Builders of special equipment mount sprayers, mowers and inspection gear on small carriers, each for one customer's land. They need a radio-controlled, rubber-tracked electric chassis that arrives running and leaves a plain, flat deck for gear that differs every time. It works outdoors in mud, dust and rain at up to 30 °C. It passes field gates, travels on a small trailer and must turn about its own centre on hard yards.

The operator walks nearby with a 2.4 GHz transmitter. The chassis must stop and stay stopped when the signal is lost. It also needs a stop on the machine itself, a visible charge level, and charging without opening any cover. The field crew has hand tools only.

| Target or limit | Value |
|---|---|
| Volume | 60 a year |
| Payload on the deck, level ground | 200 kg |
| Supply; total drive power | 48 V DC; 2 kW |
| Speed, laden, level | at least 3.5 km/h |
| Ramp, laden | climb 8°, and stand on it without power |
| Driving time, laden, level | at least 2.5 h |
| Length × width | at most 1,400 × 1,200 mm |
| Deck height | at most 320 mm |
| Flat deck area | at least 320 × 800 mm |
| Clearance between the tracks, firm ground | at least 60 mm |
| Mass without payload | at most 210 kg |

**Design reasoning**

**A low deck over a battery**

I start with the weight on the ground. My first estimate, the 160 kg in the specification, proves light: the pieces add up to about 184 kg. I size everything with 184 kg, so 384 kg laden, or 3,770 N.

The deck height decides the layout. The battery pack is 140 mm high. A box standing on top of the cross frame would start at 169 mm, and its 190 mm from floor to lid top would put the deck at 359 mm. So the box hangs between the tracks with its floor at 96 mm, and the front cross tube passes through its side walls. The lid's top is then at 286 mm, or 289 over the screw heads.

The 400 × 240 mm pack lies lengthways. Turned across, it would widen the box and chassis by 160 mm, to 1,212 mm, which is over the limit. Lithium follows from the mass. Lead for 2.5 h at 0.7 kW, at 35 Wh/kg, weighs 50 kg instead of 17, and the chassis would reach 217 kg.

**Turning on a hard yard**

A track 150 mm wide with 45 links of 60 mm gives 990 mm between sprocket and idler, with 856 mm between track centres. If the whole length scrubs in a spin at a friction of 0.7, each track needs 0.7 × 3,770 × 0.99 / (4 × 0.856) = 760 N. At the 114.6 mm pitch radius that is 87 N m, plus about 20 N m for rolling at an assumed 9% resistance.

I therefore set the four lower rollers 8 mm below the end wheels. On hard ground only they carry, on average 140 mm from the track's middle. A spin then needs 0.7 × 3,770 × 0.14 / 0.856 = 430 N a track, and the total falls to 69 N m. In soft ground the ends touch too, and a spin can ask for the full 107 N m.

**Motor, worm and brake**

Two 1 kW motors give 3.2 N m each at 3,000 rpm. Through a 30:1 worm at 75% that makes 72 N m at 100 rpm, which is 4.3 km/h with a 12-tooth sprocket. The 8° ramp needs 50 N m a side: 20 to roll and 30 to lift. For starting, the driver gives a second of high current, 8 N m × 30 × 0.45 = 108 N m, because a worm at rest passes only about 45%.

The gearbox is a size 50, good for 64 N m continuously near full speed and 84 N m at 1,400 rpm. A size 63 has its feet 72 mm below its axis. With shim, tray, washer and bolt head it would leave 56 mm of clearance, under the required 60. The size 50 leaves 68. The price is that 72 N m at full speed is beyond its lasting rating, so from 75 °C at the motor flange the driver holds 1,400 rpm.

The worm sits above the wheel. Below it, the 140 mm motor flange would hang 24 mm off the ground. The motors point forward, beside the box; pointing backward they would make the chassis 1,406 mm long.

A turning worm can be driven back, so it is no parking brake. Each motor has a spring-applied brake of 2 N m, worth 2 × 30 / 0.67 = 90 N m at the sprocket, against 30 N m on the ramp.

The 25 mm drive shaft runs in two self-aligning flange bearings, one on each side of the sprocket. The gearbox hangs on the shaft and is shimmed and bolted down last, so that its feet don't bend the shaft.

**Frame**

At 60 a year I want no press tools. Frame parts are mostly sawn S235 tube and laser-cut plate, welded in a jig and powder coated. Each track frame is an 88.9 × 50.8 mm tube between two 4.76 mm cheeks. The cheeks keep their full height from the sprocket onto the beam, because they take its side load in turns.

About 280 kg hangs between the tracks. With the load midway along the wheelbase, each end of the rear tube takes about 690 N. With 214 mm from cheek to box wall and 758 mm between cheeks, the end moment is 690 × 0.214 × 0.544 / 0.758 = 106 N m, or about 27 MPa in the 38.1 mm tube. That tube lies against the undersides of both beams, passes through the inner cheeks and ends on the outer ones, so the cheeks take the moment in their own planes. The front tube is 44.45 mm square, since a load over the box's middle leans on it more.

Four lashing eyes of 12.7 mm plate hold the gear on the deck and the laden chassis on its trailer. Two stand on the front of the front tube and two on the back of the rear tube, whose trailer straps run under the rear bar. Braking at 0.8 g, 384 kg pulls 3,010 N, half on each of two eyes, or 2,130 N along a strap 45° off the line of pull. The gear's own strap can add 1,110 N. Together they give about 148 MPa in the rear tube, even without the box's help.

**Deck and box**

The box is 1.9 mm DC01 sheet, folded and welded. The lid is 3.04 mm S235 with seven flat tubes welded beneath. Six would carry feet over only 713 mm of the 800 asked; seven reach 848, and the stop switch sits low enough to clear the last one by 3 mm. A 2,000 N load on a 100 mm foot, centred over one tube, gives about 110 MPa in tube and lid together. Two steel rails carry the lid along the side walls, and stop it when the 3.2 mm foam gasket is squeezed by 29%.

**Running gear and track tension**

Rollers and idlers each run on two sealed 6004 bearings behind lip seals. The rollers are turned from C45 bar and waisted to straddle the track's guide horns. The idler is sand-cast ductile iron, because its 212 mm rim would waste most of a bar. The sprocket is cut from 450 HB wear plate. Axles drop into open slots, and the working load presses them into the closed ends.

The idler sits in a fork whose stem slides in the beam. An M16 rod passes through a lug on the beam, with one nut to push and one to lock. Travel is 40 mm to fit a track, with 20 more for wear. The crew takes off a side plate (four screws) and uses a 24 mm spanner.

**Electrics**

Both motor cables leave through one gland high in the rear wall and droop in a loop to the terminal boxes. Battery current passes an 80 A fuse, the red stop switch and a contactor. The stop switch also cuts the control supply, which closes the brakes. On loss of radio the board ramps the drives down for 0.3 s, then closes the brakes and drops the contactor. A gauge and a charging socket sit beside the stop in the front wall. A bought six-channel hand transmitter of the receiver's make, with its own stop, is bound to the receiver and packed with each chassis.

The stop in the front wall is low, and to reach it someone must step in front of a moving machine. A second button therefore stands 640 mm above the ground, on a post of 25.4 mm tube behind the deck. A push of 300 N at the knob gives about 130 MPa at the post's foot, but 165 across the cable's hole just above it. That is short of 1.5 against yield, so the hole must move up or the post's wall grow. The button's cable runs down inside the post and shares the motor cables' gland. The board draws its whole supply through the button's contact, so pressing it drops the contactor and closes the brakes.

**Order of assembly**

The frame is welded and coated first. Then come forks, rollers and idlers, inner flange bearings and geared motors. The shaft goes in from outside through the sprocket; its gearbox key follows from the inner end, because it can't pass the inner bearing. Outer bearings, shims, tracks, electrics, battery, lid and side plates follow.

**Check against the brief**

- Volume, 60 a year: met; the only tooling for made pieces is a casting pattern and jigs.
- Payload, 200 kg on level ground: to be tested. Feet must stand over the lid's tubes; the last 14 mm inside each end wall is bare sheet. The lid's bare edge past the tubes' ends, and the 1.9 mm rim that carries the rails outside the side walls, have yet to be calculated.
- 48 V and 2 kW: met at the motors; the gearboxes bear full power at full speed only for short spells.
- Speed: met, 4.3 km/h, as long as the motor flange stays under 75 °C; above that the driver halves it. That level running stays cooler is to be tested.
- Ramp of 8°: the drives and brakes meet it by calculation, 50 N m needed against 64, and 30 against 90 to stand. The frame and the balance of tall gear on it are to be tested.
- Driving time: about 3.4 h from 2.4 kWh at 0.7 kW; to be tested, since it rests on the rolling resistance.
- Length: met, 1,262 mm, and 1,282 with a worn track fully tensioned. Width: met, 1,052 mm over the screw heads.
- Deck height: met, 289 mm. Deck area: met, flat over 362 × 912 mm, with the screw heads outside the middle 320; the tubes carry feet over 6 × 135 + 38 = 848 mm of its length.
- Clearance: met, 68 mm under the gearbox bolts.
- Mass: met by calculation, 184 kg; to be weighed.
- Turning on hard ground: to be tested. At a friction of 0.7 it needs 69 N m against the motor's 72; at a friction of 1 it needs 90, which only the peak of 108 covers. For yards that grip so hard, the lower rollers must stand closer together. Even 69 is over the gearbox's lasting 64 at full speed, so long spins belong at half speed, where it bears 84.
- Mud, rain and 30 °C: to be tested.
- Stop, gauge and charging: provided. Loss of signal: to be tested, once the board's firmware is written. Arriving running: missed until then, since that firmware is not part of this design.

Some weak spots remain. Laden on one idler and the opposite sprocket while turning at peak torque, I estimate that the frame just reaches yield at the front tube's seams, so it misses the usual 1.5 against yield. Gussets there must restore that; their size has to be worked out. A laden blow on a 25 mm kerb may load the idler bearings to 1.1 times their static rating and set the fork's bridge slightly. Both must become stronger, with bearings of a higher rating and a thicker bridge. The tracks' tops are only 6 mm below the deck, and the motors' terminal boxes less than 1, so gear that overhangs them needs packing up. Gear may overhang the rear by 190 mm at most, or it meets the stop button's post. There is no towing eye.

The model that follows still lacks the gussets, the stronger idler bearings and bridge, and the change to the stop post. They hold up release, as do the sums for the lid's edge and rim, the firmware and a trial of it with the transmitter.

design.py (build123d, millimetres) builds the pieces and their assembly, and ends with product, the parts list, where each made piece names the folder of its shop programs. Its other words: bodies: what moves as one, the first standing still; joins: how the copies of a body hold; joints: a tree, each at 0 in the pose drawn; stops: copies that meet at the end of a range; couples: gears, screws, belts and cables; rolls: how it runs on the floor; cables: drawn only; order: each copy with the way it comes from, and how far; show: about six seconds of the product at work; along: threaded on before the wire is fixed; carries: the load of its use; yearly: how many are made in a year; spec: the ratings, loads, sizes and flows of such a product; drives: what moves each axis; tools: tool points with their payload. Part 1 of 3:

FILE: design.py
"""Rubber-tracked electric carrier chassis. x to the right, y forward, z up; the origin is on the floor under the drive axis."""

from math import acos, atan2, cos, degrees, hypot, pi, radians, sin, sqrt, tan

from build123d import *


SIDES = {"left": -1, "right": 1}
CUT = Mode.SUBTRACT

# Stock thicknesses
SHEET, THICK_SHEET, LID_T, PLATE, BRIDGE_T, SPROCKET_T = 1.9, 2.66, 3.04, 4.76, 12.7, 12.7

# Rubber track 150 x 60 x 45
TRACK_W, PITCH, LINKS, TEETH = 150, 60, 45, 12
TRACK_X, TRACK_R = 428, 136
ROCKER = 8  # the lower rollers stand this much below the end wheels, so that on hard ground only the middle of the track scrubs in a turn
AXIS_Z = TRACK_R + ROCKER
CORD_R = TEETH * PITCH / (2 * pi)
WHEELBASE = (LINKS - TEETH) * PITCH / 2
TRACK_IN_R, CARCASS_R = 106, 123
FIRST_LINK, LUG_STAGGER = 18, 8
HORN_IN, HORN_OUT, HORN_H = 10, 21, 17
POCKET_W, POCKET_R = 18, 121

# Track frames
TUBE_WALL, TUBE_R = 2.8, 5
BEAM_W, BEAM_H, BEAM_WALL = 88.9, 50.8, 2.3  # telescoping tube, bought with its inside seam scarfed
BEAM_Y0, BEAM_Y1 = 135, 828
CAP_DRAIN_X, CAP_DRAIN_D = 30, 9
CHEEK_IN, CHEEK_OUT = BEAM_W / 2, BEAM_W / 2 + PLATE
CHEEK_R, CHEEK_TOP, CHEEK_BOTTOM, SHAFT_HOLE = 68, 14, -34, 44
SHOULDER_Y, SHOULDER_RUN = BEAM_Y0 + 50, 46  # both cheeks keep their full height from the sprocket onto the beam, for its side load in a turn
LOBE_ROOT, LOBE_TIP, SLOT_W, SLOT_LEAD = 48, 22, 12.5, 17
LUG_LENGTH, LUG_H, LUG_W, LUG_SLOPE = 50.8, 50.8, BEAM_W, 20  # its foot stands over both side walls of the beam
LUG_Y, LUG_HOLE, LUG_HOLE_Z = 520, 18, 30  # behind the stem, where both cheeks are low, and high enough for the head of a 24 spanner
ROD_D, ROD_PITCH, ROD_LENGTH = 16, 2, 400  # long enough to follow the stem through its play, so that the beam carries the idler
TENSION_Z = AXIS_Z + BEAM_H / 2 + LUG_HOLE_Z
STEM_W, STEM_H, STEM_LENGTH, STEM_LEAD = 82.55, 44.45, 240, 1.5  # slides greased in the beam with 0.9 a side
BRIDGE_Y, BRIDGE_TOP, ARM_ROOT, ARM_TIP = 868, 74, 28, 24
TENSION_TRAVEL = BRIDGE_Y - BEAM_Y1

# Rollers and idlers, each on two 6004-2RS bearings behind lip seals
ROLLER_D, ROLLER_WAIST, WHEEL_BORE = 68, 30, 23
WAIST_HALF, FLANK = 22, 2
ROLLER_RISE = TRACK_IN_R - ROLLER_D / 2
ROLLER_DROP = ROLLER_RISE + ROCKER
ROLLER_PITCH, TOP_ROLLER_Y = 140, 405
ROLLER_YS = [WHEELBASE / 2 + (k - 1.5) * ROLLER_PITCH for k in range(4)]
WHEELS = [*((y, AXIS_Z - ROLLER_DROP) for y in ROLLER_YS), (TOP_ROLLER_Y, AXIS_Z + ROLLER_RISE), (WHEELBASE, AXIS_Z)]
BEARING_BORE, BEARING_D, BEARING_W, INNER_RING_D = 20, 42, 12, 27
WHEEL_HALF, SEAT_Z, WHEEL_SEAT = CHEEK_IN - 2, 26, 41.98  # N7: the outer rings turn, and are pressed in
SEAT_RELIEF_D, SEAT_RELIEF = 36, 0.8  # the shoulder touches the outer ring only
SEAL_D, SEAL_W = 35, 4
END_FLOAT = 0.2  # between each inner ring and its support ring, so that the nuts never preload the bearings
SLIDE_IN = 0.3  # a side, between the support rings and the cheeks; the axle nuts spring the lobes shut, at 100 MPa (180 on the widest tube)
AXLE_HALF = SEAT_Z + BEARING_W + END_FLOAT
SUPPORT_T, SUPPORT_BORE, SUPPORT_LAND_D, SUPPORT_RELIEF = CHEEK_IN - SLIDE_IN - AXLE_HALF, 14, 25, 0.5
AXLE_END, AXLE_MIDDLE, AXLE_SEAT, AXLE_THREAD = 69, 20.637, 19.98, 12  # g6: the inner rings stand still, and slide on
AXLE_MIDDLE_HALF, AXLE_STEP_D, AXLE_STEP_Z, RUN_OUT = SEAT_Z - 1, SUPPORT_BORE + 0.05, AXLE_HALF + 5, 4.5  # the support rings are pressed on the steps
IDLER_RIM_W, IDLER_RIM_R, IDLER_WEB, IDLER_HUB_D, IDLER_BOSS_Z = 17, 90, 10, 56, 18
IDLER_HOLES, IDLER_HOLE_D, IDLER_HOLE_R = 5, 36, 64

# Cross frame, in the nearest inch sections
FRONT_TUBE, FRONT_TUBE_Y, FRONT_TUBE_Z = 44.45, 799, 147
REAR_TUBE, REAR_BAR, BAR_WALL, BAR_R = 38.1, 25.4, 1.9, 3
CROSS_LENGTH = 2 * (TRACK_X - CHEEK_OUT)
REAR_LENGTH, REAR_PLAY = 2 * (TRACK_X + CHEEK_IN), 0.6  # the rear tube passes through the inner cheeks and ends on the outer ones
REAR_TUBE_Z = AXIS_Z - BEAM_H / 2 - REAR_TUBE / 2  # against the underside of both beams
REAR_DRAIN_D, REAR_DRAIN_OFF, REAR_BAR_Z = 6, 13, 100
TRAY_W, TRAY_H, TRAY_Y0, TRAY_HOLE = 124, 36, -60, 10.5

# Box
BOX_W, BOX_Y0, BOX_Y1, BOX_Z0, BOX_Z1, RIM = 330, 190, 1070, 96, 281, 16
BOX_Y, BOX_LENGTH, BOX_H, FLOOR_Z = (BOX_Y0 + BOX_Y1) / 2, BOX_Y1 - BOX_Y0, BOX_Z1 - BOX_Z0, BOX_Z0 + SHEET
LID_W, LID_LENGTH = BOX_W + 2 * RIM, BOX_LENGTH + 2 * RIM
LID_SCREWS = [(sx * 174, k * 430) for sx in (-1, 1) for k in (-1, 0, 1)]
LID_HOLE, RAIL_W, RAIL_T = 5.2, 9, 2.28
GASKET_T, GASKET_W = 3.2, 6.5  # the rails stop the lid at 29% of squeeze
LID_Z = BOX_Z1 + RAIL_T
BEARER_W, BEARER_H, BEARER_LENGTH, BEARER_PITCH = 38.1, 15.875, 320, 135  # under the lid: 2000 N on a foot of 100 gives about 110 MPa
BEARER_YS = [BOX_Y + (k - 3) * BEARER_PITCH for k in range(7)]
WELD_GAP, RELIEF = 0.2, 1
RIM_TAB = SHEET + RELIEF - WELD_GAP
GLAND_Z, GLAND_D, GLAND_PAIR = 247, 32, 6
STOP_AT, STOP_SCREW, STOP_STROKE = (-80, 240), 19, 8  # low enough for its body to clear the lid's last bearer
STOP_AUX = [(e * 10, -40) for e in (-1, 1)]  # tabs of its auxiliary contact
GAUGE_AT, GAUGE_WINDOW = (0, 240), (46, 22)
SOCKET_AT, SOCKET_SCREW, SOCKET_D = (80, 240), 21, 24
POST_HOLE, RIM_NUT_HOLE, STUD_HOLE = 4.2, 5.4, 5  # self-clinching M3 standoff, M4 nut and M5 stud

# Side plates
SIDE_X, SIDE_Y, SIDE_STRAIGHT, SIDE_H, SIDE_LIP = 522, 503, 1026, 192, 20
SIDE_END_R = SIDE_H / 2 - 2 * THICK_SHEET - 0.5
SIDE_SCREWS = [(sy * 332, sz * 50) for sy in (-1, 1) for sz in (-1, 1)]
CHEVRON_FIRST, CHEVRON_PITCH, CHEVRON_LENGTH, CHEVRON_HALF, CHEVRON_THICK = 181, 118, 104, 52, 34
ROSETTE_SLOT_R, ROSETTE_HOLE_R = 23, 43
STANDOFF_D, STANDOFF_SPIGOT, STANDOFF_STEP, STANDOFF_THREAD = 15.875, 9.8, 4, 14
STANDOFF_LENGTH = SIDE_X - THICK_SHEET - TRACK_X - CHEEK_OUT

GEAR_X, GEAR_CENTRES, RATIO, MODULE = 243, 50, 30, 2.5
GEAR_FOOT, GEAR_TOP, GEAR_HALF_W, GEAR_HALF_L, SLEEVE_HALF = 60, 84, 42.5, 60, 46
GEAR_FEET = [(sx * 35, sy * 40) for sx in (-1, 1) for sy in (-1, 1)]
FOOT_HOLE, BREATHER_Y = 8.5, 20
WORM_WHEEL_W, WORM_WHEEL_BORE = 24, 50
END_BEARING, INPUT_BEARING, OUTPUT_BEARING = (20, 47, 14), (30, 55, 13), (40, 68, 15)  # 6204, 6006 and 6008
END_SEAT, INPUT_SEAT, OUTPUT_SEAT = -38, 46, 21  # their shoulders
FOOT_T, WORM_Z = 7, AXIS_Z + GEAR_CENTRES
SHIM_W, SHIM_T = 20, SHEET  # one under each row of feet, picked from 0.3 to 3.4 thick to fill the gap that the shaft leaves
TRAY_Z = AXIS_Z - GEAR_FOOT - SHIM_T - PLATE
TRAY_Y1 = BOX_Y0 - REAR_TUBE
REAR_TUBE_Y = BOX_Y0 - REAR_TUBE / 2
BAR_LENGTH = 2 * GEAR_X - TRAY_W

# Lashing eyes on both cross tubes, clear of the seams
FRONT_EYE_X, REAR_EYE_X, EYE_REACH, EYE_HOLE, EYE_HOLE_AT = 270, 90, 46, 22, 26

# Rear stop button, on a post that stands on the rear bar
STOP_POST, STOP_POST_Y, STOP_POST_Z = 450, TRAY_Y0 + REAR_BAR / 2, REAR_BAR_Z + REAR_BAR / 2
STOP_HEAD_Z = STOP_POST_Z + STOP_POST
STOP_BOX_W, STOP_BOX_L, STOP_BOX_H, STOP_BOX_FOOT, STOP_BOX_SCREW = 76, 50, 48, 3, 31
STOP_LEAD, STOP_LEAD_Z, STOP_LEAD_HOLE, STOP_LANE_Z, GLAND_DROP = 4, 150, 10, 200, 9  # its cable leaves the post through a bush, and the box's gland below the motor cables

# Motor with the spigot and bolt circle of IEC 63 B5, tapped M8, and a 14 shaft
MOTOR_Y, FLANGE_T, FLANGE_SQUARE, MOTOR_FLANGE_D, MOTOR_SPIGOT, STUD_CIRCLE = 80, 8, 110, 140, 95, 115
STUDS = [(STUD_CIRCLE / 2 * cos(a), STUD_CIRCLE / 2 * sin(a)) for a in map(radians, range(45, 360, 90))]
STUD_IN, STUD_OUT = 12, 20
TERMINAL_Y, TERMINAL_Z, TERMINAL_W, TERMINAL_H, TERMINAL_GLAND_Z = 160, WORM_Z + 57, 56, 29, 15
TERMINAL_LID_T, TERMINAL_PANEL_H = 3, 5
TERMINAL_SCREWS = [(sx * 24.5, sy * 24.5) for sx in (-1, 1) for sy in (-1, 1)]
COWL_R, COWL_SCREW_Z, COWL_SCREWS = 56, 140, range(45, 360, 90)
BRAKE_Z, BRAKE_D, BRAKE_DISC_Z, BRAKE_ARMATURE_Z, BRAKE_MAGNET_Z, BRAKE_END, BRAKE_POST_R = 152, 80, 154, 160, 164, 180, 35  # under the cowl
BRAKE_LEAD = (50, 5.6)  # its lead runs between two fins
FAN_Z, FAN_W = 182, 14
CABLE_D, CABLE_BEND, WRAP_D, WRAP_PITCH = 11, 36, 14, 16

# Drive shaft, sprocket and UCFL205 flange bearings
SHAFT_D, SHAFT_FIT = 25, 0.02
SHAFT_X = GEAR_X + SLEEVE_HALF
SHAFT_IN, SHAFT_OUT, SHAFT_THREAD = 2 * SLEEVE_HALF, 226, 18
SPROCKET_Z = TRACK_X - SHAFT_X
GEAR_KEY, HUB_KEY, MOTOR_KEY = (8, 7, 80, 4), (8, 7, 50, 4), (5, 5, 22, 3)  # DIN 6885 A: width, height, length, depth in the shaft
KEY_FIT, KEYSEAT_R = 0.03, 0.254  # P9 keyseats with round roots
GEAR_KEY_Z, KEY_RUN_OUT = GEAR_KEY[2] / 2 + 1 - SHAFT_IN, 10  # its keyseat runs out of the shaft's end, and the end washer shuts the key in
KEY_ANGLE = 270 - degrees((FIRST_LINK + PITCH / 2) / CORD_R) - 2 * 360 / TEETH
HUB_D, HUB_FIT, HUB_HALF, HUB_FLANGE_D, HUB_FLANGE_T, HUB_SET_Z, KEYWAY_TOP = 50, 0.04, 28, 92, 12, -17, 15.8
SPROCKET_BOLTS = [(36 * cos(a), 36 * sin(a)) for a in map(radians, range(30, 360, 60))]
TOOTH_TIP_R, TOOTH_ROOT_W, TOOTH_TIP_W, SPROCKET_HOLE_D, SPROCKET_HOLE_R = 119, 29, 14, 42, 73
WASHER_D, WASHER_BORE, WASHER_T = 36, 6.6, 4
UNIT_BOLTS, UNIT_HOLE, UNIT_SLANT, UNIT_FOOT, UNIT_SET_Z = 99, 16, 35, 13, 31
SPACER_D, SPACER_BORE, SPACER_LENGTH = 31.75, 25.3, 22.7  # they keep the hub within 0.3 of the middle between its bearings
WELD_NUT_HOLE = 17  # takes the pilot of a DIN 929 nut M14

# Electrics on the box floor
BATTERY_Y, BATTERY_W, BATTERY_LENGTH, BATTERY_H = 565, 240, 400, 140
GUARD_T, CRUSH_GAP, FOOT_Y = LID_T, 10, 170  # the tray doubles the floor against stones, and the pack stands clear of it on rubber feet
GUARD_Z = FLOOR_Z + GUARD_T
BATTERY_Z, BATTERY_FRONT = GUARD_Z + CRUSH_GAP, BATTERY_Y + BATTERY_LENGTH / 2
BATTERY_TRAY_HALF = BATTERY_LENGTH / 2 + 1 + GUARD_T
GRIP_W, GRIP_LENGTH, GRIP_DEPTH, GRIP_BAR = 120, 90, 50, 18
STRAP_W, STRAP_Y, STRAP_SCREW_X, STRAP_HALF, TRAY_LIP = 40, 110, 135, 145, 32
PAD_T, PAD_GAP, PAD_X = 6, 4.2, 94
STRAP_INSIDE, STRAP_H = BATTERY_W / 2 + 1, CRUSH_GAP + BATTERY_H + PAD_GAP
STRAP_SCREWS = [(sx * STRAP_SCREW_X, sy * STRAP_Y) for sx in (-1, 1) for sy in (-1, 1)]
DRIVER_AT, DRIVER_FEET = (0, 280), [(sx * 112, sy * 45) for sx in (-1, 1) for sy in (-1, 1)]
FUSE_AT, FUSE_FEET = (0, 880), [(-50, 0), (50, 0)]
CONTACTOR_AT, CONTACTOR_FEET = (-105, 900), [(0, -42), (0, 42)]
SMALL_FUSE_AT, SMALL_FUSE_FEET = (-132, 988), [(0, -28), (0, 28)]
SHUNT_AT, SHUNT_FEET = (-142, 280), [(0, -62), (0, 62)]
RECEIVER_AT, AERIAL_Y, AERIAL_Z, AERIAL_D, AERIAL_HOLE = (125, 880), 330, 250, 12, 12.4
BOARD_AT, BOARD_SIZE, BOARD_R, BOARD_T, BOARD_Z = (30, 965), (100, 64), 3, 1.6, BOX_Z0 + 10
BOARD_HOLES = [(sx * 45, sy * 27) for sx in (-1, 1) for sy in (-1, 1)]
BOARD_PLUGS = {"supply": (-42, 10), "coil": (-42, -10), "brakes": (-24, -26), "gauge": (-20, 25), "receiver": (42, -10), "driver": (20, -25), "button": (42, 10)}
DEVICES = (DRIVER_AT, DRIVER_FEET), (FUSE_AT, FUSE_FEET), (CONTACTOR_AT, CONTACTOR_FEET), (SMALL_FUSE_AT, SMALL_FUSE_FEET), (SHUNT_AT, SHUNT_FEET)
DEVICE_STUDS = [(ax + x, ay + y) for (ax, ay), feet in DEVICES for x, y in feet]
FLOOR_STUDS = DEVICE_STUDS + [(x, BATTERY_Y + y) for x, y in STRAP_SCREWS]
BOARD_POSTS = [(BOARD_AT[0] + x, BOARD_AT[1] + y) for x, y in BOARD_HOLES]
DEVICE_FOOT = 4
POST_Z, CHARGE_Z, SIGNAL_Z, CLIP_EYE = BATTERY_Z + 110, BATTERY_Z + 85, 180, 7
LANE = BOX_W / 2 - SHEET - CLIP_EYE
CLIPS = [(s, BATTERY_Y + e * 150, z) for s in (-1, 1) for z in (SIGNAL_Z, POST_Z, AERIAL_Z) for e in (-1, 1)] + [(1, BATTERY_Y + e * 120, STOP_LANE_Z) for e in (-1, 1)]


# ---------------------------------------------------------------- sketches and features

def rounded_path(points, radii, closed=False):
    """Lines through the points, with an arc of the given radius at each corner."""
    points, ends, edges = [Vector(p) for p in points], [], []
    for k, (p, r) in enumerate(zip(points, radii)):
        if not r or not closed and k in (0, len(points) - 1):
            ends.append((p, None, p))
            continue
        a, b = (points[k - 1] - p).normalized(), (points[(k + 1) % len(points)] - p).normalized()
        half = acos(a.dot(b)) / 2
        ends.append((p + a * (r / tan(half)), p + (a + b).normalized() * (r / sin(half) - r), p + b * (r / tan(half))))
    for k, (start, middle, end) in enumerate(ends):
        if middle is not None:
            edges.append(Edge.make_three_point_arc(start, middle, end))
        following = ends[(k + 1) % len(ends)][0]
        if (closed or k < len(ends) - 1) and (following - end).length > 1e-6:
            edges.append(Edge.make_line(end, following))
    return edges


def outline(corners):
    """A face through corners (x, y) or (x, y, radius)."""
    face = Face(Wire(rounded_path([c[:2] for c in corners], [c[2] if len(c) > 2 else 0 for c in corners], closed=True)))
    return face if face.normal_at().Z > 0 else -face


def folded(points, t):
    """The section of a sheet that lies left of the points, with square bends of inside radius t."""
    ways = [(Vector(b) - Vector(a)).normalized() for a, b in zip(points, points[1:])]
    near, far = [], []
    for p, a, b in zip(points, [None, *ways], [*ways, None]):
        way = b if a is None else a if b is None else a + b
        turn = 0 if a is None or b is None else round(a.cross(b).Z)
        near.append((*p, {0: 0, 1: 2 * t, -1: t}[turn]))
        far.append((p[0] - way.Y * t, p[1] + way.X * t, {0: 0, 1: t, -1: 2 * t}[turn]))
    return outline(near + far[::-1])


def both_ways(half):
    """A profile (r, z) for z > 0, continued by its mirror image."""
    return half + [(r, -z, *radius) for r, z, *radius in half[::-1]]


def block(xs, ys, zs, mode=Mode.ADD):
    """A box feature between two x, two y and two z."""
    with Locations(tuple(sum(v) / 2 for v in (xs, ys, zs))):
        Box(*(abs(b - a) for a, b in (xs, ys, zs)), mode=mode)


def drum(axis, d, span, at=(0, 0), mode=Mode.ADD):
    """A round feature along "x", "y" or "z"; at gives the two other coordinates."""
    centre = list(at)
    centre.insert("xyz".index(axis), sum(span) / 2)
    with Locations(tuple(centre)):
        Cylinder(d / 2, abs(span[1] - span[0]), rotation={"x": (0, 90, 0), "y": (90, 0, 0), "z": (0, 0, 0)}[axis], mode=mode)


def turned(profile, mode=Mode.ADD):
    """A profile (r, z) revolved about z."""
    revolve(Plane.XZ * outline(profile), axis=Axis.Z, mode=mode)


def hexagon(af, z0, z1, mode=Mode.ADD):
    extrude(Pos(0, 0, z0) * outline([(af / sqrt(3) * cos(k * pi / 3), af / sqrt(3) * sin(k * pi / 3)) for k in range(6)]), z1 - z0, mode=mode)


def tube(w, h, wall, r, length):
    with BuildPart() as piece:
        with BuildSketch():
            RectangleRounded(w, h, r)
            RectangleRounded(w - 2 * wall, h - 2 * wall, r - wall, mode=CUT)
        extrude(amount=length)
    return piece.part


# ---------------------------------------------------------------- frame

def make_front_cross_tube():
    return tube(FRONT_TUBE, FRONT_TUBE, TUBE_WALL, TUBE_R, CROSS_LENGTH)


def make_rear_cross_tube():
    return tube(REAR_TUBE, REAR_TUBE, TUBE_WALL, TUBE_R, REAR_LENGTH)


def make_rear_bar():
    return tube(REAR_BAR, REAR_BAR, BAR_WALL, BAR_R, BAR_LENGTH)


def make_lashing_eye():
    """Stands out from the flat of a cross tube, its hole across the chassis."""
    with BuildPart() as piece:
        extrude(outline([(0, -14), (EYE_REACH, -20, 12), (EYE_REACH, 20, 12), (0, 14)]), BRIDGE_T)
        drum("z", EYE_HOLE, (0, BRIDGE_T), (EYE_HOLE_AT, 0), CUT)
    return piece.part


def make_stop_post():
    with BuildPart() as piece:
        add(tube(REAR_BAR, REAR_BAR, BAR_WALL, BAR_R, STOP_POST))
        drum("y", STOP_LEAD_HOLE, (0, REAR_BAR / 2), (0, STOP_LEAD_Z - STOP_POST_Z), CUT)
    return piece.part


def make_stop_post_head():
    with BuildPart() as piece:
        with BuildSketch():
            RectangleRounded(STOP_BOX_W, STOP_BOX_L, 4)
            Circle(STOP_LEAD_HOLE / 2, mode=CUT)
            with GridLocations(2 * STOP_BOX_SCREW, 0, 2, 1):
                Circle(2.25, mode=CUT)
        extrude(amount=THICK_SHEET)
    return piece.part


def make_track_beam():
    return tube(BEAM_W, BEAM_H, BEAM_WALL, TUBE_R, BEAM_Y1 - BEAM_Y0)


def make_beam_cap():
    """Shuts the beam against what the sprocket throws; two notches drain it."""
    with BuildPart() as piece:
        with BuildSketch():
            RectangleRounded(BEAM_W - BEAM_WALL, BEAM_H - BEAM_WALL, TUBE_R - BEAM_WALL / 2)
            with Locations(*((e * CAP_DRAIN_X, (BEAM_WALL - BEAM_H) / 2) for e in (-1, 1))):
                Circle(CAP_DRAIN_D / 2, mode=CUT)
        extrude(amount=THICK_SHEET)
    return piece.part


def axle_lobe(y, way, root):
    """Corners of a lobe with an open axle slot and its lead-in; way -1 hangs down, +1 stands up."""
    axle = ROLLER_RISE if way > 0 else ROLLER_DROP
    tip, seat, half = way * (axle + SLOT_LEAD), way * (axle - AXLE_THREAD / 2), SLOT_W / 2
    flank = [(LOBE_ROOT, root, 12), (LOBE_TIP, tip, 6), (half + 2, tip), (half, tip - way * 3), (half, seat, half)]
    return [(y + way * dy, *rest) for dy, *rest in flank] + [(y - way * dy, *rest) for dy, *rest in flank[::-1]]


def cheek_sketch(front):
    """The outline that both cheeks share, seen from the side about the drive axis."""
    skirt, first = REAR_TUBE_Z - AXIS_Z - REAR_TUBE / 2 - 10, ROLLER_YS[0]
    corners = [(-CHEEK_R, -CHEEK_R, CHEEK_R - 20), (40, -CHEEK_R, 30), (90, skirt, 30), (first - 34, skirt, 8), *axle_lobe(first, -1, CHEEK_BOTTOM)[1:]]
    for y in ROLLER_YS[1:]:
        corners += axle_lobe(y, -1, CHEEK_BOTTOM)
    corners[-1:] = [*front, *axle_lobe(TOP_ROLLER_Y, 1, CHEEK_TOP), (SHOULDER_Y + SHOULDER_RUN, CHEEK_TOP, 20), (SHOULDER_Y, CHEEK_R, 14), (-CHEEK_R, CHEEK_R, CHEEK_R)]
    with BuildSketch() as sketch:
        add(outline(corners))
        Circle(SHAFT_HOLE / 2, mode=CUT)
        with PolarLocations(UNIT_BOLTS / 2, 2, UNIT_SLANT):
            Circle(WELD_NUT_HOLE / 2, mode=CUT)
        for a, b in zip(ROLLER_YS, ROLLER_YS[1:]):  # plug-weld and lightening slots
            with Locations(((a + b) / 2, -8)):
                SlotOverall(ROLLER_PITCH - 40, 18, mode=CUT)
    return sketch.sketch


def make_inner_cheek():
    top = FRONT_TUBE_Z - AXIS_Z + FRONT_TUBE / 2 + 7
    front = [(ROLLER_YS[-1] + LOBE_ROOT, CHEEK_BOTTOM, 12), (BEAM_Y1, CHEEK_BOTTOM, 4), (BEAM_Y1, top, 4), (FRONT_TUBE_Y - 32, top, 8), (FRONT_TUBE_Y - 52, CHEEK_TOP, 12)]
    with BuildPart() as piece:
        with BuildSketch():
            add(cheek_sketch(front))
            with Locations((REAR_TUBE_Y, REAR_TUBE_Z - AXIS_Z - REAR_PLAY / 2)):  # window for the rear cross tube, its top level with the beam's underside
                RectangleRounded(REAR_TUBE + REAR_PLAY, REAR_TUBE + REAR_PLAY, TUBE_R, mode=CUT)
        extrude(amount=PLATE)
    return piece.part


def make_outer_cheek():
    fore, low, high, ear = SIDE_Y + SIDE_SCREWS[3][0], SIDE_SCREWS[0][1], SIDE_SCREWS[3][1], 14
    front = [(ROLLER_YS[-1] + LOBE_TIP + 12, low - ear, 12), (fore + ear, low - ear, 10), (fore + ear, low + ear, 10), (BEAM_Y1, low + ear, 3),
             (BEAM_Y1, high - ear, 3), (fore + ear, high - ear, 10), (fore + ear, high + ear, 10), (fore - ear, high + ear, 8), (fore - 52, CHEEK_TOP, 12)]
    with BuildPart() as piece:
        with BuildSketch():
            add(cheek_sketch(front))
            with Locations(*((SIDE_Y + y, z) for y, z in SIDE_SCREWS)):
                Circle(5, mode=CUT)
            with Locations((REAR_TUBE_Y - REAR_DRAIN_OFF, REAR_TUBE_Z - AXIS_Z - REAR_DRAIN_OFF)):  # vent and drain of the rear cross tube
                Circle(REAR_DRAIN_D / 2, mode=CUT)
        extrude(amount=PLATE)
    return piece.part


def tray_holes():
    with BuildSketch() as sketch:
        with Locations(*GEAR_FEET):
            Circle(TRAY_HOLE / 2)
        with Locations((0, TRAY_Y1 - 25)):  # drain
            Circle(6)
    return sketch.sketch


def make_gearbox_tray():
    half = TRAY_W / 2
    with BuildPart() as piece:
        extrude(Plane.XZ.offset(-TRAY_Y1) * folded([(-half, TRAY_H), (-half, 0), (half, 0), (half, TRAY_H)], PLATE), TRAY_Y1 - TRAY_Y0)
        extrude(tray_holes(), PLATE, mode=CUT)
    return piece.part


def make_gearbox_shim():
    with BuildPart() as piece:
        with BuildSketch():
            RectangleRounded(SHIM_W, 2 * GEAR_HALF_L, 2)
            with Locations(*((0, y) for x, y in GEAR_FEET if x > 0)):
                Circle(4.5, mode=CUT)
        extrude(amount=SHIM_T)
    return piece.part


def make_tension_lug():
    foot, top = LUG_W / 2, LUG_W / 2 - LUG_H * tan(radians(LUG_SLOPE))
    with BuildPart() as piece:
        extrude(Plane.XZ * outline([(-foot, 0), (foot, 0), (top, LUG_H), (-top, LUG_H)]), -LUG_LENGTH)
        drum("y", LUG_HOLE, (0, LUG_LENGTH), (0, LUG_HOLE_Z), CUT)
    return piece.part


def make_standoff():
    r, s = STANDOFF_D / 2, STANDOFF_SPIGOT / 2
    with BuildPart() as piece:
        turned([(0, -STANDOFF_STEP), (s - 0.5, -STANDOFF_STEP), (s, 0.5 - STANDOFF_STEP), (s, 0), (r, 0), (r, STANDOFF_LENGTH - 0.5), (r - 0.5, STANDOFF_LENGTH), (0, STANDOFF_LENGTH)])
        drum("z", 6, (STANDOFF_LENGTH - STANDOFF_THREAD, STANDOFF_LENGTH), mode=CUT)
        drum("z", 5, (STANDOFF_LENGTH - STANDOFF_THREAD - 4, STANDOFF_LENGTH), mode=CUT)
    return piece.part


# ---------------------------------------------------------------- box and covers

def floor_holes():
    with BuildSketch() as sketch:
        for places, d in ((FLOOR_STUDS, STUD_HOLE), (BOARD_POSTS, POST_HOLE)):
            with Locations(*((x, y - BOX_Y) for x, y in places)):
                Circle(d / 2)
    return sketch.sketch


def tube_window():
    with BuildSketch() as sketch:
        RectangleRounded(FRONT_TUBE + 2 * WELD_GAP, FRONT_TUBE + 2 * WELD_GAP, TUBE_R)
    return sketch.sketch


def make_box_tub():
    half, under = BOX_W / 2, BOX_H - SHEET
    with BuildPart() as piece:
        extrude(Plane.XZ * folded([(-LID_W / 2, under), (-half, under), (-half, 0), (half, 0), (half, under), (LID_W / 2, under)], SHEET), BOX_LENGTH / 2, both=True)
        for s in (-1, 1):  # tabs that meet the ears of the end walls
            block((s * (half + SHEET + RELIEF), s * LID_W / 2), (-BOX_LENGTH / 2 - RIM_TAB, BOX_LENGTH / 2 + RIM_TAB), (under, BOX_H))
        extrude(floor_holes(), SHEET, mode=CUT)
        extrude(Plane.YZ * Pos(FRONT_TUBE_Y - BOX_Y, FRONT_TUBE_Z - BOX_Z0) * tube_window(), half, both=True, mode=CUT)
        drum("x", AERIAL_HOLE, (-half, half), (AERIAL_Y - BOX_Y, AERIAL_Z - BOX_Z0), CUT)
        for at in LID_SCREWS:
            drum("z", RIM_NUT_HOLE, (under, BOX_H), at, CUT)
    return piece.part


def end_wall(holes):
    """A wall that stands in the tub's end, its outer face at y = 0 looking to -y; the rim's ears close the corners."""
    half, under = BOX_W / 2 - SHEET, BOX_H - SHEET
    with BuildPart() as piece:
        extrude(Plane.YZ * folded([(-RIM, under), (0, under), (0, SHEET)], SHEET), half, both=True)
        fillet(piece.edges().filter_by(Axis.Y).group_by(Axis.Z)[0], SHEET)
        block((-LID_W / 2, LID_W / 2), (-RIM, -SHEET - RELIEF), (under, BOX_H))
        extrude(Plane.XZ * holes, SHEET, both=True, mode=CUT)
    return piece.part


def rear_wall_holes():
    with BuildSketch() as sketch:
        with Locations((0, GLAND_Z - BOX_Z0)):
            Circle(GLAND_D / 2 + 0.2)
    return sketch.sketch


def front_wall_holes():
    """Seen from outside, so that x is reversed."""
    with BuildSketch() as sketch:
        for (x, z), d, screw, clear in ((STOP_AT, 14, STOP_SCREW, 5.5), (SOCKET_AT, SOCKET_D + 0.4, SOCKET_SCREW, 4.5)):
            with Locations((-x, z - BOX_Z0)):
                Circle(d / 2)
                with GridLocations(2 * screw, 0, 2, 1):
                    Circle(clear / 2)
        with Locations((-GAUGE_AT[0], GAUGE_AT[1] - BOX_Z0)):
            RectangleRounded(GAUGE_WINDOW[0] + 0.4, GAUGE_WINDOW[1] + 0.4, 1)
    return sketch.sketch


def make_rear_wall():
    return end_wall(rear_wall_holes())


def make_front_wall():
    return end_wall(front_wall_holes())


def make_lid():
    with BuildPart() as piece:
        with BuildSketch():
            RectangleRounded(LID_W, LID_LENGTH, 2)
            with Locations(*LID_SCREWS):
                Circle(LID_HOLE / 2, mode=CUT)
        extrude(amount=LID_T)
    return piece.part


def make_lid_bearer():
    return tube(BEARER_W, BEARER_H, BAR_WALL, BAR_R, BEARER_LENGTH)


def make_lid_rail():
    """Lies on the rim, outside the gasket: the screws clamp the lid on it, and it takes the payload along the whole side wall."""
    with BuildPart() as piece:
        with BuildSketch():
            Rectangle(RAIL_W, LID_LENGTH, align=(Align.MAX, Align.CENTER))
            with Locations(*((x - LID_W / 2, y) for x, y in LID_SCREWS if x > 0)):
                Circle(LID_HOLE / 2, mode=CUT)
                Rectangle(RAIL_W, LID_HOLE, align=(Align.MAX, Align.CENTER), mode=CUT)
        extrude(amount=RAIL_T)
    return piece.part


def make_lid_gasket():
    with BuildPart() as piece:  # runs inside the screws
        with BuildSketch():
            RectangleRounded(BOX_W + 2 * GASKET_W, BOX_LENGTH + 2 * GASKET_W, 4)
            RectangleRounded(BOX_W, BOX_LENGTH, 2, mode=CUT)
        extrude(amount=GASKET_T)
    return piece.part


def side_plate_holes():
    chevron = outline([(0, 0, 0.8), (-CHEVRON_LENGTH, CHEVRON_HALF, 0.8), (-CHEVRON_THICK, 0, 1), (-CHEVRON_LENGTH, -CHEVRON_HALF, 0.8)])
    with BuildSketch() as sketch:
        for k in range(4):
            with PolarLocations(CHEVRON_FIRST + k * CHEVRON_PITCH, 2):
                add(chevron)
        with PolarLocations(ROSETTE_SLOT_R, 4):
            add(outline([(6, -6, 3), (6, 6, 3), (0, 16, 1.5), (-6, 7, 3), (-6, -7, 3), (0, -16, 1.5)]))
        with PolarLocations(ROSETTE_HOLE_R, 8):
            add(outline([(-7, -7, 1.5), (8, -4.5, 1.5), (8, 4.5, 1.5), (-7, 7, 1.5)]))
        with Locations(*SIDE_SCREWS):
            Circle(3.5)
    return sketch.sketch


def make_side_plate():
    half = SIDE_H / 2
    with BuildPart() as piece:
        extrude(Plane.YZ * folded([(-half, SIDE_LIP), (-half, 0), (half, 0), (half, SIDE_LIP)], THICK_SHEET), SIDE_STRAIGHT / 2, both=True)
        with BuildSketch():
            SlotCenterToCenter(SIDE_STRAIGHT, 2 * SIDE_END_R)
        extrude(amount=THICK_SHEET)
        extrude(side_plate_holes(), THICK_SHEET, mode=CUT)
    return piece.part


# ---------------------------------------------------------------- running gear

def make_fork_stem():
    with BuildPart() as piece:
        add(tube(STEM_W, STEM_H, BEAM_WALL, TUBE_R, STEM_LENGTH))
        chamfer(piece.faces().sort_by(Axis.Z)[0].outer_wire().edges(), STEM_LEAD)
    return piece.part


def bridge_blank():
    half = [(CHEEK_OUT, -ARM_ROOT - 2, 2), (CHEEK_OUT, ARM_ROOT + 2, 2), (30, ARM_ROOT + 2, 5), (18, BRIDGE_TOP, 8)]
    with BuildSketch() as sketch:
        add(outline(half + [(-x, y, r) for x, y, r in half[::-1]]))
    return sketch.sketch


def make_fork_bridge():
    with BuildPart() as piece:
        extrude(bridge_blank(), BRIDGE_T)
        drum("z", ROD_D, (0, BRIDGE_T), (0, TENSION_Z - AXIS_Z), CUT)
    return piece.part


def make_fork_arm():
    root, tip, half = BRIDGE_Y + BRIDGE_T - WHEELBASE, 24, SLOT_W / 2
    with BuildPart() as piece:
        extrude(outline(both_ways([(root, ARM_ROOT), (tip, ARM_TIP, 14), (tip, half + 2), (tip - 3, half), (-AXLE_THREAD / 2, half, half)])), PLATE)
    return piece.part


def bearing_seats():
    """The stepped bore of a wheel, from the middle to one face."""
    seat, relief = WHEEL_SEAT / 2, SEAT_RELIEF_D / 2
    return [(WHEEL_BORE / 2, SEAT_Z - SEAT_RELIEF), (relief, SEAT_Z - SEAT_RELIEF), (relief, SEAT_Z), (seat, SEAT_Z), (seat, WHEEL_HALF - 0.5), (seat + 0.5, WHEEL_HALF)]


def make_roller():
    r = ROLLER_D / 2
    with BuildPart() as piece:
        turned(both_ways([*bearing_seats(), (r - 1.5, WHEEL_HALF), (r, WHEEL_HALF - 1.5), (r, WAIST_HALF + FLANK), (ROLLER_WAIST / 2, WAIST_HALF)]))
    return piece.part


def make_support_ring():
    """Pressed on the axle: the wheel's seal runs on it, and its chamfer leads it between the cheeks."""
    bore, r, land = SUPPORT_BORE / 2, SEAL_D / 2, SUPPORT_LAND_D / 2
    with BuildPart() as piece:
        turned([(bore + 0.4, 0), (land, 0), (land + SUPPORT_RELIEF, SUPPORT_RELIEF), (r - 0.5, SUPPORT_RELIEF), (r, SUPPORT_RELIEF + 0.5),
                (r, SUPPORT_T - 1), (r - 1, SUPPORT_T), (bore, SUPPORT_T), (bore, 0.4)])
    return piece.part


def idler_section(stock=0):
    """The idler's outside from the hub's end to the rim; stock is the machining allowance of the casting."""
    hub, rim = IDLER_HUB_D / 2, IDLER_RIM_W / 2 + stock
    if stock:
        nose, tread = [(hub + stock, WHEEL_HALF + stock, 2), (hub + stock + 0.8, IDLER_BOSS_Z)], [(TRACK_IN_R + stock, rim, 2), (TRACK_IN_R + stock + 0.4, 0)]
    else:
        nose, tread = [(hub - 1, WHEEL_HALF), (hub, WHEEL_HALF - 1), (hub, IDLER_BOSS_Z), (hub + 2.8, IDLER_BOSS_Z)], [(TRACK_IN_R - 2, rim), (TRACK_IN_R, rim - 2)]
    slope = 0.4
    return [*nose, (hub + 4, IDLER_WEB / 2, 5), (IDLER_RIM_R - slope * (IDLER_RIM_W - IDLER_WEB) / 2, IDLER_WEB / 2, 3), (IDLER_RIM_R + slope * stock, rim), *tread]


def make_idler():
    with BuildPart() as piece:
        turned(both_ways(bearing_seats() + idler_section()))
        with PolarLocations(IDLER_HOLE_R, IDLER_HOLES):
            Cylinder(IDLER_HOLE_D / 2, IDLER_RIM_W, mode=CUT)
    return piece.part


def make_axle():
    thread, step, seat = AXLE_THREAD / 2, AXLE_STEP_D / 2, AXLE_SEAT / 2
    with BuildPart() as piece:
        turned(both_ways([(AXLE_MIDDLE / 2, AXLE_MIDDLE_HALF), (seat, AXLE_MIDDLE_HALF), (seat, AXLE_HALF - 0.5), (seat - 0.5, AXLE_HALF),
                          (step, AXLE_HALF), (step, AXLE_STEP_Z - 0.4), (step - 0.4, AXLE_STEP_Z), (thread, AXLE_STEP_Z),
                          (thread, AXLE_END - 1.2), (thread - 1.2, AXLE_END), (0, AXLE_END)])[::-1])
    return piece.part


def keyseat(key, d, z, run_out=0):
    """What a keyseat takes from the +x side of a shaft of diameter d, the key's middle at z; it goes on by run_out toward -z."""
    width, _, length, depth = key
    with BuildPart() as room:
        with BuildSketch(Plane.YZ.offset(d / 2 - depth)), Locations((0, z - run_out / 2)):
            SlotOverall(length + run_out, width - KEY_FIT, rotation=90)
        extrude(amount=depth)
        fillet(room.faces().sort_by(Axis.X)[0].edges(), KEYSEAT_R)
    return room.part


def make_drive_shaft():
    r = (SHAFT_D - SHAFT_FIT) / 2
    with BuildPart() as piece:
        turned([(0, -SHAFT_IN), (r - 1, -SHAFT_IN), (r, 1 - SHAFT_IN), (r, SHAFT_OUT - 1), (r - 1, SHAFT_OUT), (0, SHAFT_OUT)])
        drum("z", 6, (-SHAFT_IN, SHAFT_THREAD - SHAFT_IN), mode=CUT)
        drum("z", 5, (-SHAFT_IN, SHAFT_THREAD + 4 - SHAFT_IN), mode=CUT)
        add([keyseat(GEAR_KEY, SHAFT_D, GEAR_KEY_Z, KEY_RUN_OUT), keyseat(HUB_KEY, SHAFT_D, SPROCKET_Z)], mode=CUT)
    return piece.part


def make_hub_spacer():
    bore, r = SPACER_BORE / 2, SPACER_D / 2
    with BuildPart() as piece:
        turned([(bore + 1, 0), (r, 0), (r, SPACER_LENGTH), (bore + 1, SPACER_LENGTH), (bore, SPACER_LENGTH - 1), (bore, 1)])
    return piece.part


def make_end_washer():
    r = WASHER_D / 2
    with BuildPart() as piece:
        turned([(WASHER_BORE / 2, 0), (r, 0), (r, WASHER_T - 1), (r - 1, WASHER_T), (WASHER_BORE / 2, WASHER_T)])
    return piece.part


def make_sprocket_hub():
    r, bore, face, flange = (HUB_D - HUB_FIT) / 2, SHAFT_D / 2, SPROCKET_T / 2, HUB_FLANGE_D / 2
    back = face + HUB_FLANGE_T
    with BuildPart() as piece:
        turned([(bore + 0.5, -HUB_HALF), (r - 1, -HUB_HALF), (r, 1 - HUB_HALF), (r, face), (flange - 0.5, face), (flange, face + 0.5), (flange, back - 0.5), (flange - 0.5, back),
                (r, back), (r, HUB_HALF - 1), (r - 1, HUB_HALF), (bore + 0.5, HUB_HALF), (bore, HUB_HALF - 0.5), (bore, 0.5 - HUB_HALF)])
        block((0, KEYWAY_TOP), (-HUB_KEY[0] / 2, HUB_KEY[0] / 2), (-HUB_HALF, HUB_HALF), CUT)
        drum("x", 8, (0, r), (0, HUB_SET_Z), CUT)
        for at in SPROCKET_BOLTS:
            drum("z", 8, (face, back), at, CUT)
    return piece.part


def sprocket_blank(bore):
    """The sprocket as it is cut from the plate."""
    root, tip = TOOTH_ROOT_W / 2, TOOTH_TIP_W / 2
    foot = sqrt(TRACK_IN_R ** 2 - root ** 2)
    with BuildSketch() as sketch:
        Circle(TRACK_IN_R)
        with PolarLocations(0, TEETH):
            add(outline([(foot - 5, -root), (foot, -root), (TOOTH_TIP_R, -tip, 4), (TOOTH_TIP_R, tip, 4), (foot, root), (foot - 5, root)]))
        fillet([v for v in sketch.vertices() if abs(Vector(v).length - TRACK_IN_R) < 0.01 and abs(v.Y) > 0.01], 4)
        with PolarLocations(SPROCKET_HOLE_R, 6):
            Circle(SPROCKET_HOLE_D / 2, mode=CUT)
        Circle(bore / 2, mode=CUT)
    return sketch.sketch


def make_sprocket():
    with BuildPart() as piece:
        extrude(sprocket_blank(HUB_D), SPROCKET_T)
        with Locations(*((x, y, SPROCKET_T) for x, y in SPROCKET_BOLTS)):
            Hole(4.5)
    return piece.part


# ---------------------------------------------------------------- made pieces in the box

def battery_tray_holes():
    with BuildSketch() as sketch:
        with Locations(*STRAP_SCREWS):
            Circle(3)
    return sketch.sketch


def make_battery_tray():
    half = BATTERY_TRAY_HALF
    with BuildPart() as piece:
        extrude(Plane.YZ * folded([(-half, TRAY_LIP), (-half, 0), (half, 0), (half, TRAY_LIP)], GUARD_T), STRAP_HALF, both=True)
        extrude(battery_tray_holes(), GUARD_T, mode=CUT)
    return piece.part


def make_battery_strap():
    half = STRAP_INSIDE
    with BuildPart() as piece:
        extrude(Plane.XZ * folded([(-STRAP_HALF, 0), (-half, 0), (-half, STRAP_H), (half, STRAP_H), (half, 0), (STRAP_HALF, 0)], THICK_SHEET), STRAP_W / 2, both=True)
        with GridLocations(2 * STRAP_SCREW_X, 0, 2, 1):
            Cylinder(3, 2 * THICK_SHEET, mode=CUT)
    return piece.part


def make_control_board():
    with BuildPart() as piece:
        with BuildSketch():
            RectangleRounded(*BOARD_SIZE, BOARD_R)
            with Locations(*BOARD_HOLES):
                Circle(1.6, mode=CUT)
        extrude(amount=BOARD_T)
    return piece.part


# ---------------------------------------------------------------- bought: track

def on_loop(s):
    """The place s along the track's cord, from the top of the sprocket forward; its z points out of the loop."""
    ramp, slope = hypot(ROLLER_YS[0], ROCKER), atan2(ROCKER, ROLLER_YS[0])
    runs = [(WHEELBASE, pi - slope), (ramp, slope), (ROLLER_YS[-1] - ROLLER_YS[0], slope), (ramp, pi - slope)]  # each straight, and the turn after it
    place, s = Location(), s % sum(run + turn * CORD_R for run, turn in runs)
    for run, turn in runs:
        place = place * Pos(0, min(s, run), 0) * Rot(-degrees(min(max(s - run, 0) / CORD_R, turn)), 0, 0)
        s = max(s - run - turn * CORD_R, 0)
    return place


def loop_outline(r):
    """A layer of the track, r from the axes of the end wheels."""
    with BuildSketch() as sketch:
        add(outline([(0, 0), (ROLLER_YS[0], -ROCKER), (ROLLER_YS[-1], -ROCKER), (WHEELBASE, 0)]))
        offset(amount=r)
    return sketch.sketch


def track_link():
    """The two tread lugs and two guide horns of one link, and the tooth pocket ahead of it."""
    top = [(12, -18), (23, -18), (23, -9), (47, 1), (72, -12), (72, 4), (47, 18), (23, 8), (23, 18), (12, 18)]
    foot = [(10, -22), (26, -22), (26, -13), (47, -4), (75, -18), (75, 8), (47, 23), (26, 14), (26, 22), (10, 22)]
    with BuildPart() as lug:
        loft([Pos(0, LUG_STAGGER, z) * outline(corners) for corners, z in ((foot, CARCASS_R - 6), (top, TRACK_R))], ruled=True)
    with BuildPart() as horn:
        extrude(Plane.YZ.offset(HORN_IN) * outline([(-14, TRACK_IN_R + 2), (-6, TRACK_IN_R - HORN_H), (6, TRACK_IN_R - HORN_H), (14, TRACK_IN_R + 2)]), HORN_OUT - HORN_IN)
    with BuildPart() as pocket:
        extrude(Plane.YZ * outline([(-22, TRACK_IN_R - 6), (22, TRACK_IN_R - 6), (11, POCKET_R), (-11, POCKET_R)]), POCKET_W / 2, both=True)
    return [Rot(0, 0, a) * part for part in (lug.part, horn.part) for a in (0, 180)], pocket.part

def make_track():
    raised, pocket = track_link()
    links = [FIRST_LINK + (k - TEETH) * PITCH for k in range(LINKS)]
    with BuildPart() as bump:  # where a tooth stretches the rubber skin
        loft([Pos(0, 0, z) * outline([(-w, -l, 3), (w, -l, 3), (w, l, 3), (-w, l, 3)]) for w, l, z in ((8, 12, CARCASS_R - 1), (5, 7, CARCASS_R + 5))], ruled=True)
    with BuildPart() as envelope:
        extrude(Plane.YZ * loop_outline(TRACK_R), TRACK_W, both=True)
    with BuildPart() as piece:
        extrude(Plane.YZ * (loop_outline(CARCASS_R) - loop_outline(TRACK_IN_R)), TRACK_W / 2, both=True)
        add([on_loop(s + PITCH / 2) * pocket for s in links], mode=CUT)
        add([on_loop(s + PITCH / 2) * bump.part for s in links[TEETH // 2:TEETH - 1]])
        add([on_loop(s) * part for s in links for part in raised])
        add(envelope.part, mode=Mode.INTERSECT)
    return piece.part


# ---------------------------------------------------------------- bought: worm gearbox, about its output axis

def ring(bore, d, width):
    with BuildPart() as piece:
        Cylinder(d / 2, width, align=(Align.CENTER, Align.CENTER, Align.MIN))
        drum("z", bore, (0, width), mode=CUT)
    return piece.part


def sealed_bearing(bore, d, width):
    """A ball bearing inside a bought unit, as one ring with its seals set back."""
    a, b, step = bore / 2 + 0.02, d / 2, (d - bore) / 8
    with BuildPart() as piece:
        turned([(a, 0), (a + step, 0), (a + step, 1), (b - step, 1), (b - step, 0), (b, 0), (b, width), (b - step, width), (b - step, width - 1), (a + step, width - 1), (a + step, width), (a, width)])
    return piece.part


def shaft_seal(shaft, d):
    """A DIN 3760 lip seal, 7 wide, open toward -z; its lip is drawn as it is before the shaft spreads it."""
    a, b = shaft / 2, d / 2
    with BuildPart() as piece:
        turned([(a - 0.7, 2), (a + 1, 0), (a + 3, 0), (a + 3, 5), (b - 2, 5), (b - 2, 0), (b, 0), (b, 7), (a + 1, 7), (a + 1, 4.5)])
    return piece.part


def make_bearing_inner_ring():
    a, b = BEARING_BORE / 2, INNER_RING_D / 2
    with BuildPart() as piece:
        turned([(a, 0, 0.6), (b, 0), (b, BEARING_W), (a, BEARING_W, 0.6)])
    return piece.part


def make_bearing_outer_ring():
    """With the balls and both rubber seals, which are set back."""
    a, b, rim = INNER_RING_D / 2 + 0.03, BEARING_D / 2, SEAT_RELIEF_D / 2
    with BuildPart() as piece:
        turned([(a, 0.4), (rim, 0.4), (rim, 0), (b, 0, 0.6), (b, BEARING_W, 0.6), (rim, BEARING_W), (rim, BEARING_W - 0.4), (a, BEARING_W - 0.4)])
    return piece.part


def make_wheel_seal():
    """Its lip points outward, against mud, and is drawn as it is before the support ring spreads it."""
    a, b = SEAL_D / 2, BEARING_D / 2
    with BuildPart() as piece:
        turned([(a + 0.8, 0), (b, 0), (b, SEAL_W), (b - 1, SEAL_W), (b - 1, 1), (a + 1.4, 1), (a + 0.5, 3), (a - 0.3, 2.6)])
    return piece.part


def make_gearbox_housing():
    w, l, top, foot, worm = GEAR_HALF_W, GEAR_HALF_L, GEAR_TOP, -GEAR_FOOT, (0, GEAR_CENTRES)
    cap_lugs = [(30 * cos(a), GEAR_CENTRES + 30 * sin(a)) for a in map(radians, range(45, 360, 90))]
    side_lugs = [(42.5 * cos(a), 42.5 * sin(a)) for a in map(radians, range(0, 360, 90))]
    with BuildPart() as piece:
        drum("x", 98, (-28, 28))
        block((-28, 28), (3 - l, l - 3), (-10, top - 6))
        drum("y", 55, (-l, l), worm)
        drum("y", 64, (INPUT_SEAT - 4, l), worm)
        for x in (-16, -8, 0, 8, 16):  # cooling fins
            block((x - 1.3, x + 1.3), (-38, 11 if abs(x) < 10 else 27), (top - 7, top - 1))
        block((-24, 24), (-48, -45), (top - 7, top - 2))
        for x in (-12, -4, 4, 12):
            drum("x", 116, (x - 1.3, x + 1.3))
        block((-15, 15), (1.5 - l, 0), (-11, 13))  # seat of the rating plate
        drum("z", 16, (top - 7, top - 2), (0, BREATHER_Y))
        for at in cap_lugs:
            drum("y", 10, (-l, 6 - l), at)
        for s in (-1, 1):
            block((s * 24, s * 33), (4 - l, l - 4), (foot + 4, top - 4))
            for z in (foot + 2, top - 16):
                block((s * 24, s * 40), (2 - l, l - 2), (z, z + 14))
            for e in (-1, 1):
                block((s * 24, s * 40), (e * 46, e * (l - 2)), (foot + 2, top - 2))
                for z in (foot, top - 30):  # mounting pads
                    block((s * 24, s * w), (e * 29, e * l), (z, z + 30))
            drum("x", 75, (s * 28, s * (SLEEVE_HALF - 1)))
            for at in side_lugs:
                drum("x", 15, (s * 28, s * 43), at)
        for x, y in GEAR_FEET:
            s, e = x / abs(x), y / abs(y)
            for z in (foot + FOOT_T, top - FOOT_T - 15):  # nut pockets
                block((x - s * 6.7, s * w), (y - e * 8, e * l if z < 0 else e * (l - 5)), (z, z + 15), CUT)
            drum("z", FOOT_HOLE, (foot, foot + FOOT_T), (x, y), CUT)
            drum("z", FOOT_HOLE, (top - FOOT_T, top), (x, y), CUT)
            drum("y", FOOT_HOLE, (e * (l - 6), e * l), (x - s * 1.5, top - 23), CUT)
            for z in (top - 13, foot + 1.5):  # cored pockets in the pads
                block((x - s * 7, x + s * 4), (e * (l - 3), e * l), (z, z + (8 if z > 0 else 4)), CUT)
            block((x - s * 7, x + s * 4), (y + e * 8, y + e * 15), (top - 3, top), CUT)
        for at in cap_lugs:
            drum("y", 5, (-l, 5 - l), at, CUT)
        for z, x in STUDS:  # room for the motor's nuts
            drum("y", 18, (l - 10, l), (x, GEAR_CENTRES + z), CUT)
        drum("y", 5, (4 - l, 8 - l), (-29, 0), CUT)
        for s in (-1, 1):
            for at in side_lugs:
                drum("x", 8, (s * 33, s * 43), at, CUT)
        drum("x", 88, (-OUTPUT_SEAT, OUTPUT_SEAT), mode=CUT)
        drum("x", OUTPUT_BEARING[1], (-SLEEVE_HALF, SLEEVE_HALF), mode=CUT)
        for d, span in ((END_BEARING[1], (-l, END_SEAT)), (38, (END_SEAT, INPUT_SEAT)), (INPUT_BEARING[1], (INPUT_SEAT, l))):
            drum("y", d, span, worm, CUT)
        drum("z", 8, (GEAR_CENTRES, top), (0, BREATHER_Y), CUT)
    return piece.part


def make_gearbox_flange():
    """Along the worm, z as the chassis's y."""
    back = MOTOR_Y - FLANGE_T
    with BuildPart() as piece:
        with BuildSketch(Plane.XY.offset(back)):
            RectangleRounded(FLANGE_SQUARE, FLANGE_SQUARE, 13)
        extrude(amount=FLANGE_T)
        fillet(piece.edges().group_by(Axis.Z)[0], 2)
        turned([(0, GEAR_HALF_L), (32, GEAR_HALF_L), (39, back), (0, back)])
        with PolarLocations(0, 4):
            add(Solid.extrude(Plane.XZ.offset(-1.5) * outline([(26, GEAR_HALF_L + 2), (50, back), (26, back)]), (0, -3, 0)))
        drum("z", 47, (GEAR_HALF_L, MOTOR_Y), mode=CUT)
        drum("z", MOTOR_SPIGOT + 0.04, (MOTOR_Y - 3.5, MOTOR_Y), mode=CUT)
        with BuildSketch(Plane.XY.offset(back - 1)), PolarLocations(STUD_CIRCLE / 2 + 3.5, 4, 45):
            SlotCenterToCenter(7, 9)
        extrude(amount=FLANGE_T + 1, mode=CUT)
    return piece.part


def make_worm():
    """Single start, right hand."""
    lead, r, flank = pi * MODULE, GEAR_CENTRES - RATIO * MODULE / 2, tan(radians(20))
    root, tip, rear, end = -1.25 * MODULE, 1.2 * MODULE, END_SEAT - END_BEARING[2], MOTOR_Y - 5
    gap = lambda h: (lead / 2 + 0.5) / 2 + h * flank
    section = Plane.XZ * outline([(r + h, s * gap(h)) for h, s in ((root, -1), (tip, -1), (tip, 1), (root, 1))])
    turn = Solid.sweep(section, Wire([Edge.make_helix(lead, lead, r)]), is_frenet=True)
    with BuildPart() as piece:
        turned([(0, rear), (10, rear), (10, END_SEAT), (13, END_SEAT), (13, -34), (9, -31), (9, -21), (r + MODULE, -18), (r + MODULE, 18), (9, 21), (9, 31),
                (17, 38), (17, INPUT_SEAT), (15, INPUT_SEAT), (15, end), (7, end), (7, end - 27), (0, end - 27)])
        for k in range(-4, 3):
            add(Pos(0, 0, (k + 0.5) * lead) * turn, mode=CUT)
        block((0, 9.3), (-2.5, 2.5), (end - 25, end), CUT)
    return piece.part


def make_worm_wheel():
    """Bronze rim with involute teeth."""
    r, width = RATIO * MODULE / 2, WORM_WHEEL_W
    base, involute = r * cos(radians(20)), lambda a: tan(a) - a
    half = lambda at: (pi * MODULE - 0.6) / (4 * r) + involute(radians(20)) - involute(acos(min(base / at, 1)))
    flank = [(at, half(at)) for at in (r - 1.25 * MODULE, r - 0.5, r + 1, r + MODULE)]
    tooth = [(at, -a) for at, a in flank] + flank[::-1]
    twist = degrees(width * MODULE / (2 * (GEAR_CENTRES - r)) / r)
    teeth = outline([(at * cos(a + 2 * pi * k / RATIO), at * sin(a + 2 * pi * k / RATIO)) for k in range(RATIO) for at, a in tooth])
    with BuildPart() as piece:
        loft([Pos(0, 0, s * width / 2) * Rot(0, 0, s * twist / 2) * teeth for s in (-1, 1)], ruled=True)
        drum("z", WORM_WHEEL_BORE, (-width, width), mode=CUT)
    return piece.part


def make_output_sleeve():
    bore, seat = SHAFT_D / 2, OUTPUT_BEARING[0] / 2
    with BuildPart() as piece:
        turned(both_ways([(WORM_WHEEL_BORE / 2, 18), (seat + 2.5, 18), (seat + 2.5, OUTPUT_SEAT), (seat, OUTPUT_SEAT), (seat, SLEEVE_HALF), (bore + 1, SLEEVE_HALF), (bore, SLEEVE_HALF - 1)]))
        block((0, KEYWAY_TOP), (-GEAR_KEY[0] / 2, GEAR_KEY[0] / 2), (-SLEEVE_HALF, SLEEVE_HALF), CUT)
    return piece.part


def make_gearbox_cap():
    with BuildPart() as piece:
        turned([(0, 0), (22.5, 0), (23.5, 1), (23.5, 6), (21, 6), (21, 2), (0, 2)])
    return piece.part


def make_breather():
    with BuildPart() as piece:
        turned([(0, -8), (4, -8), (4, 0), (6, 0), (6, 7, 1.5), (0, 7)])
    return piece.part


# ---------------------------------------------------------------- bought: motor, z from its flange forward, x up

def cowl_screw_holes(d):
    with BuildPart() as holes:
        with Locations((0, 0, COWL_SCREW_Z)), PolarLocations(COWL_R - 3, len(COWL_SCREWS), COWL_SCREWS[0]):
            Cylinder(d / 2, 8, rotation=(0, 90, 0))
    return holes.part
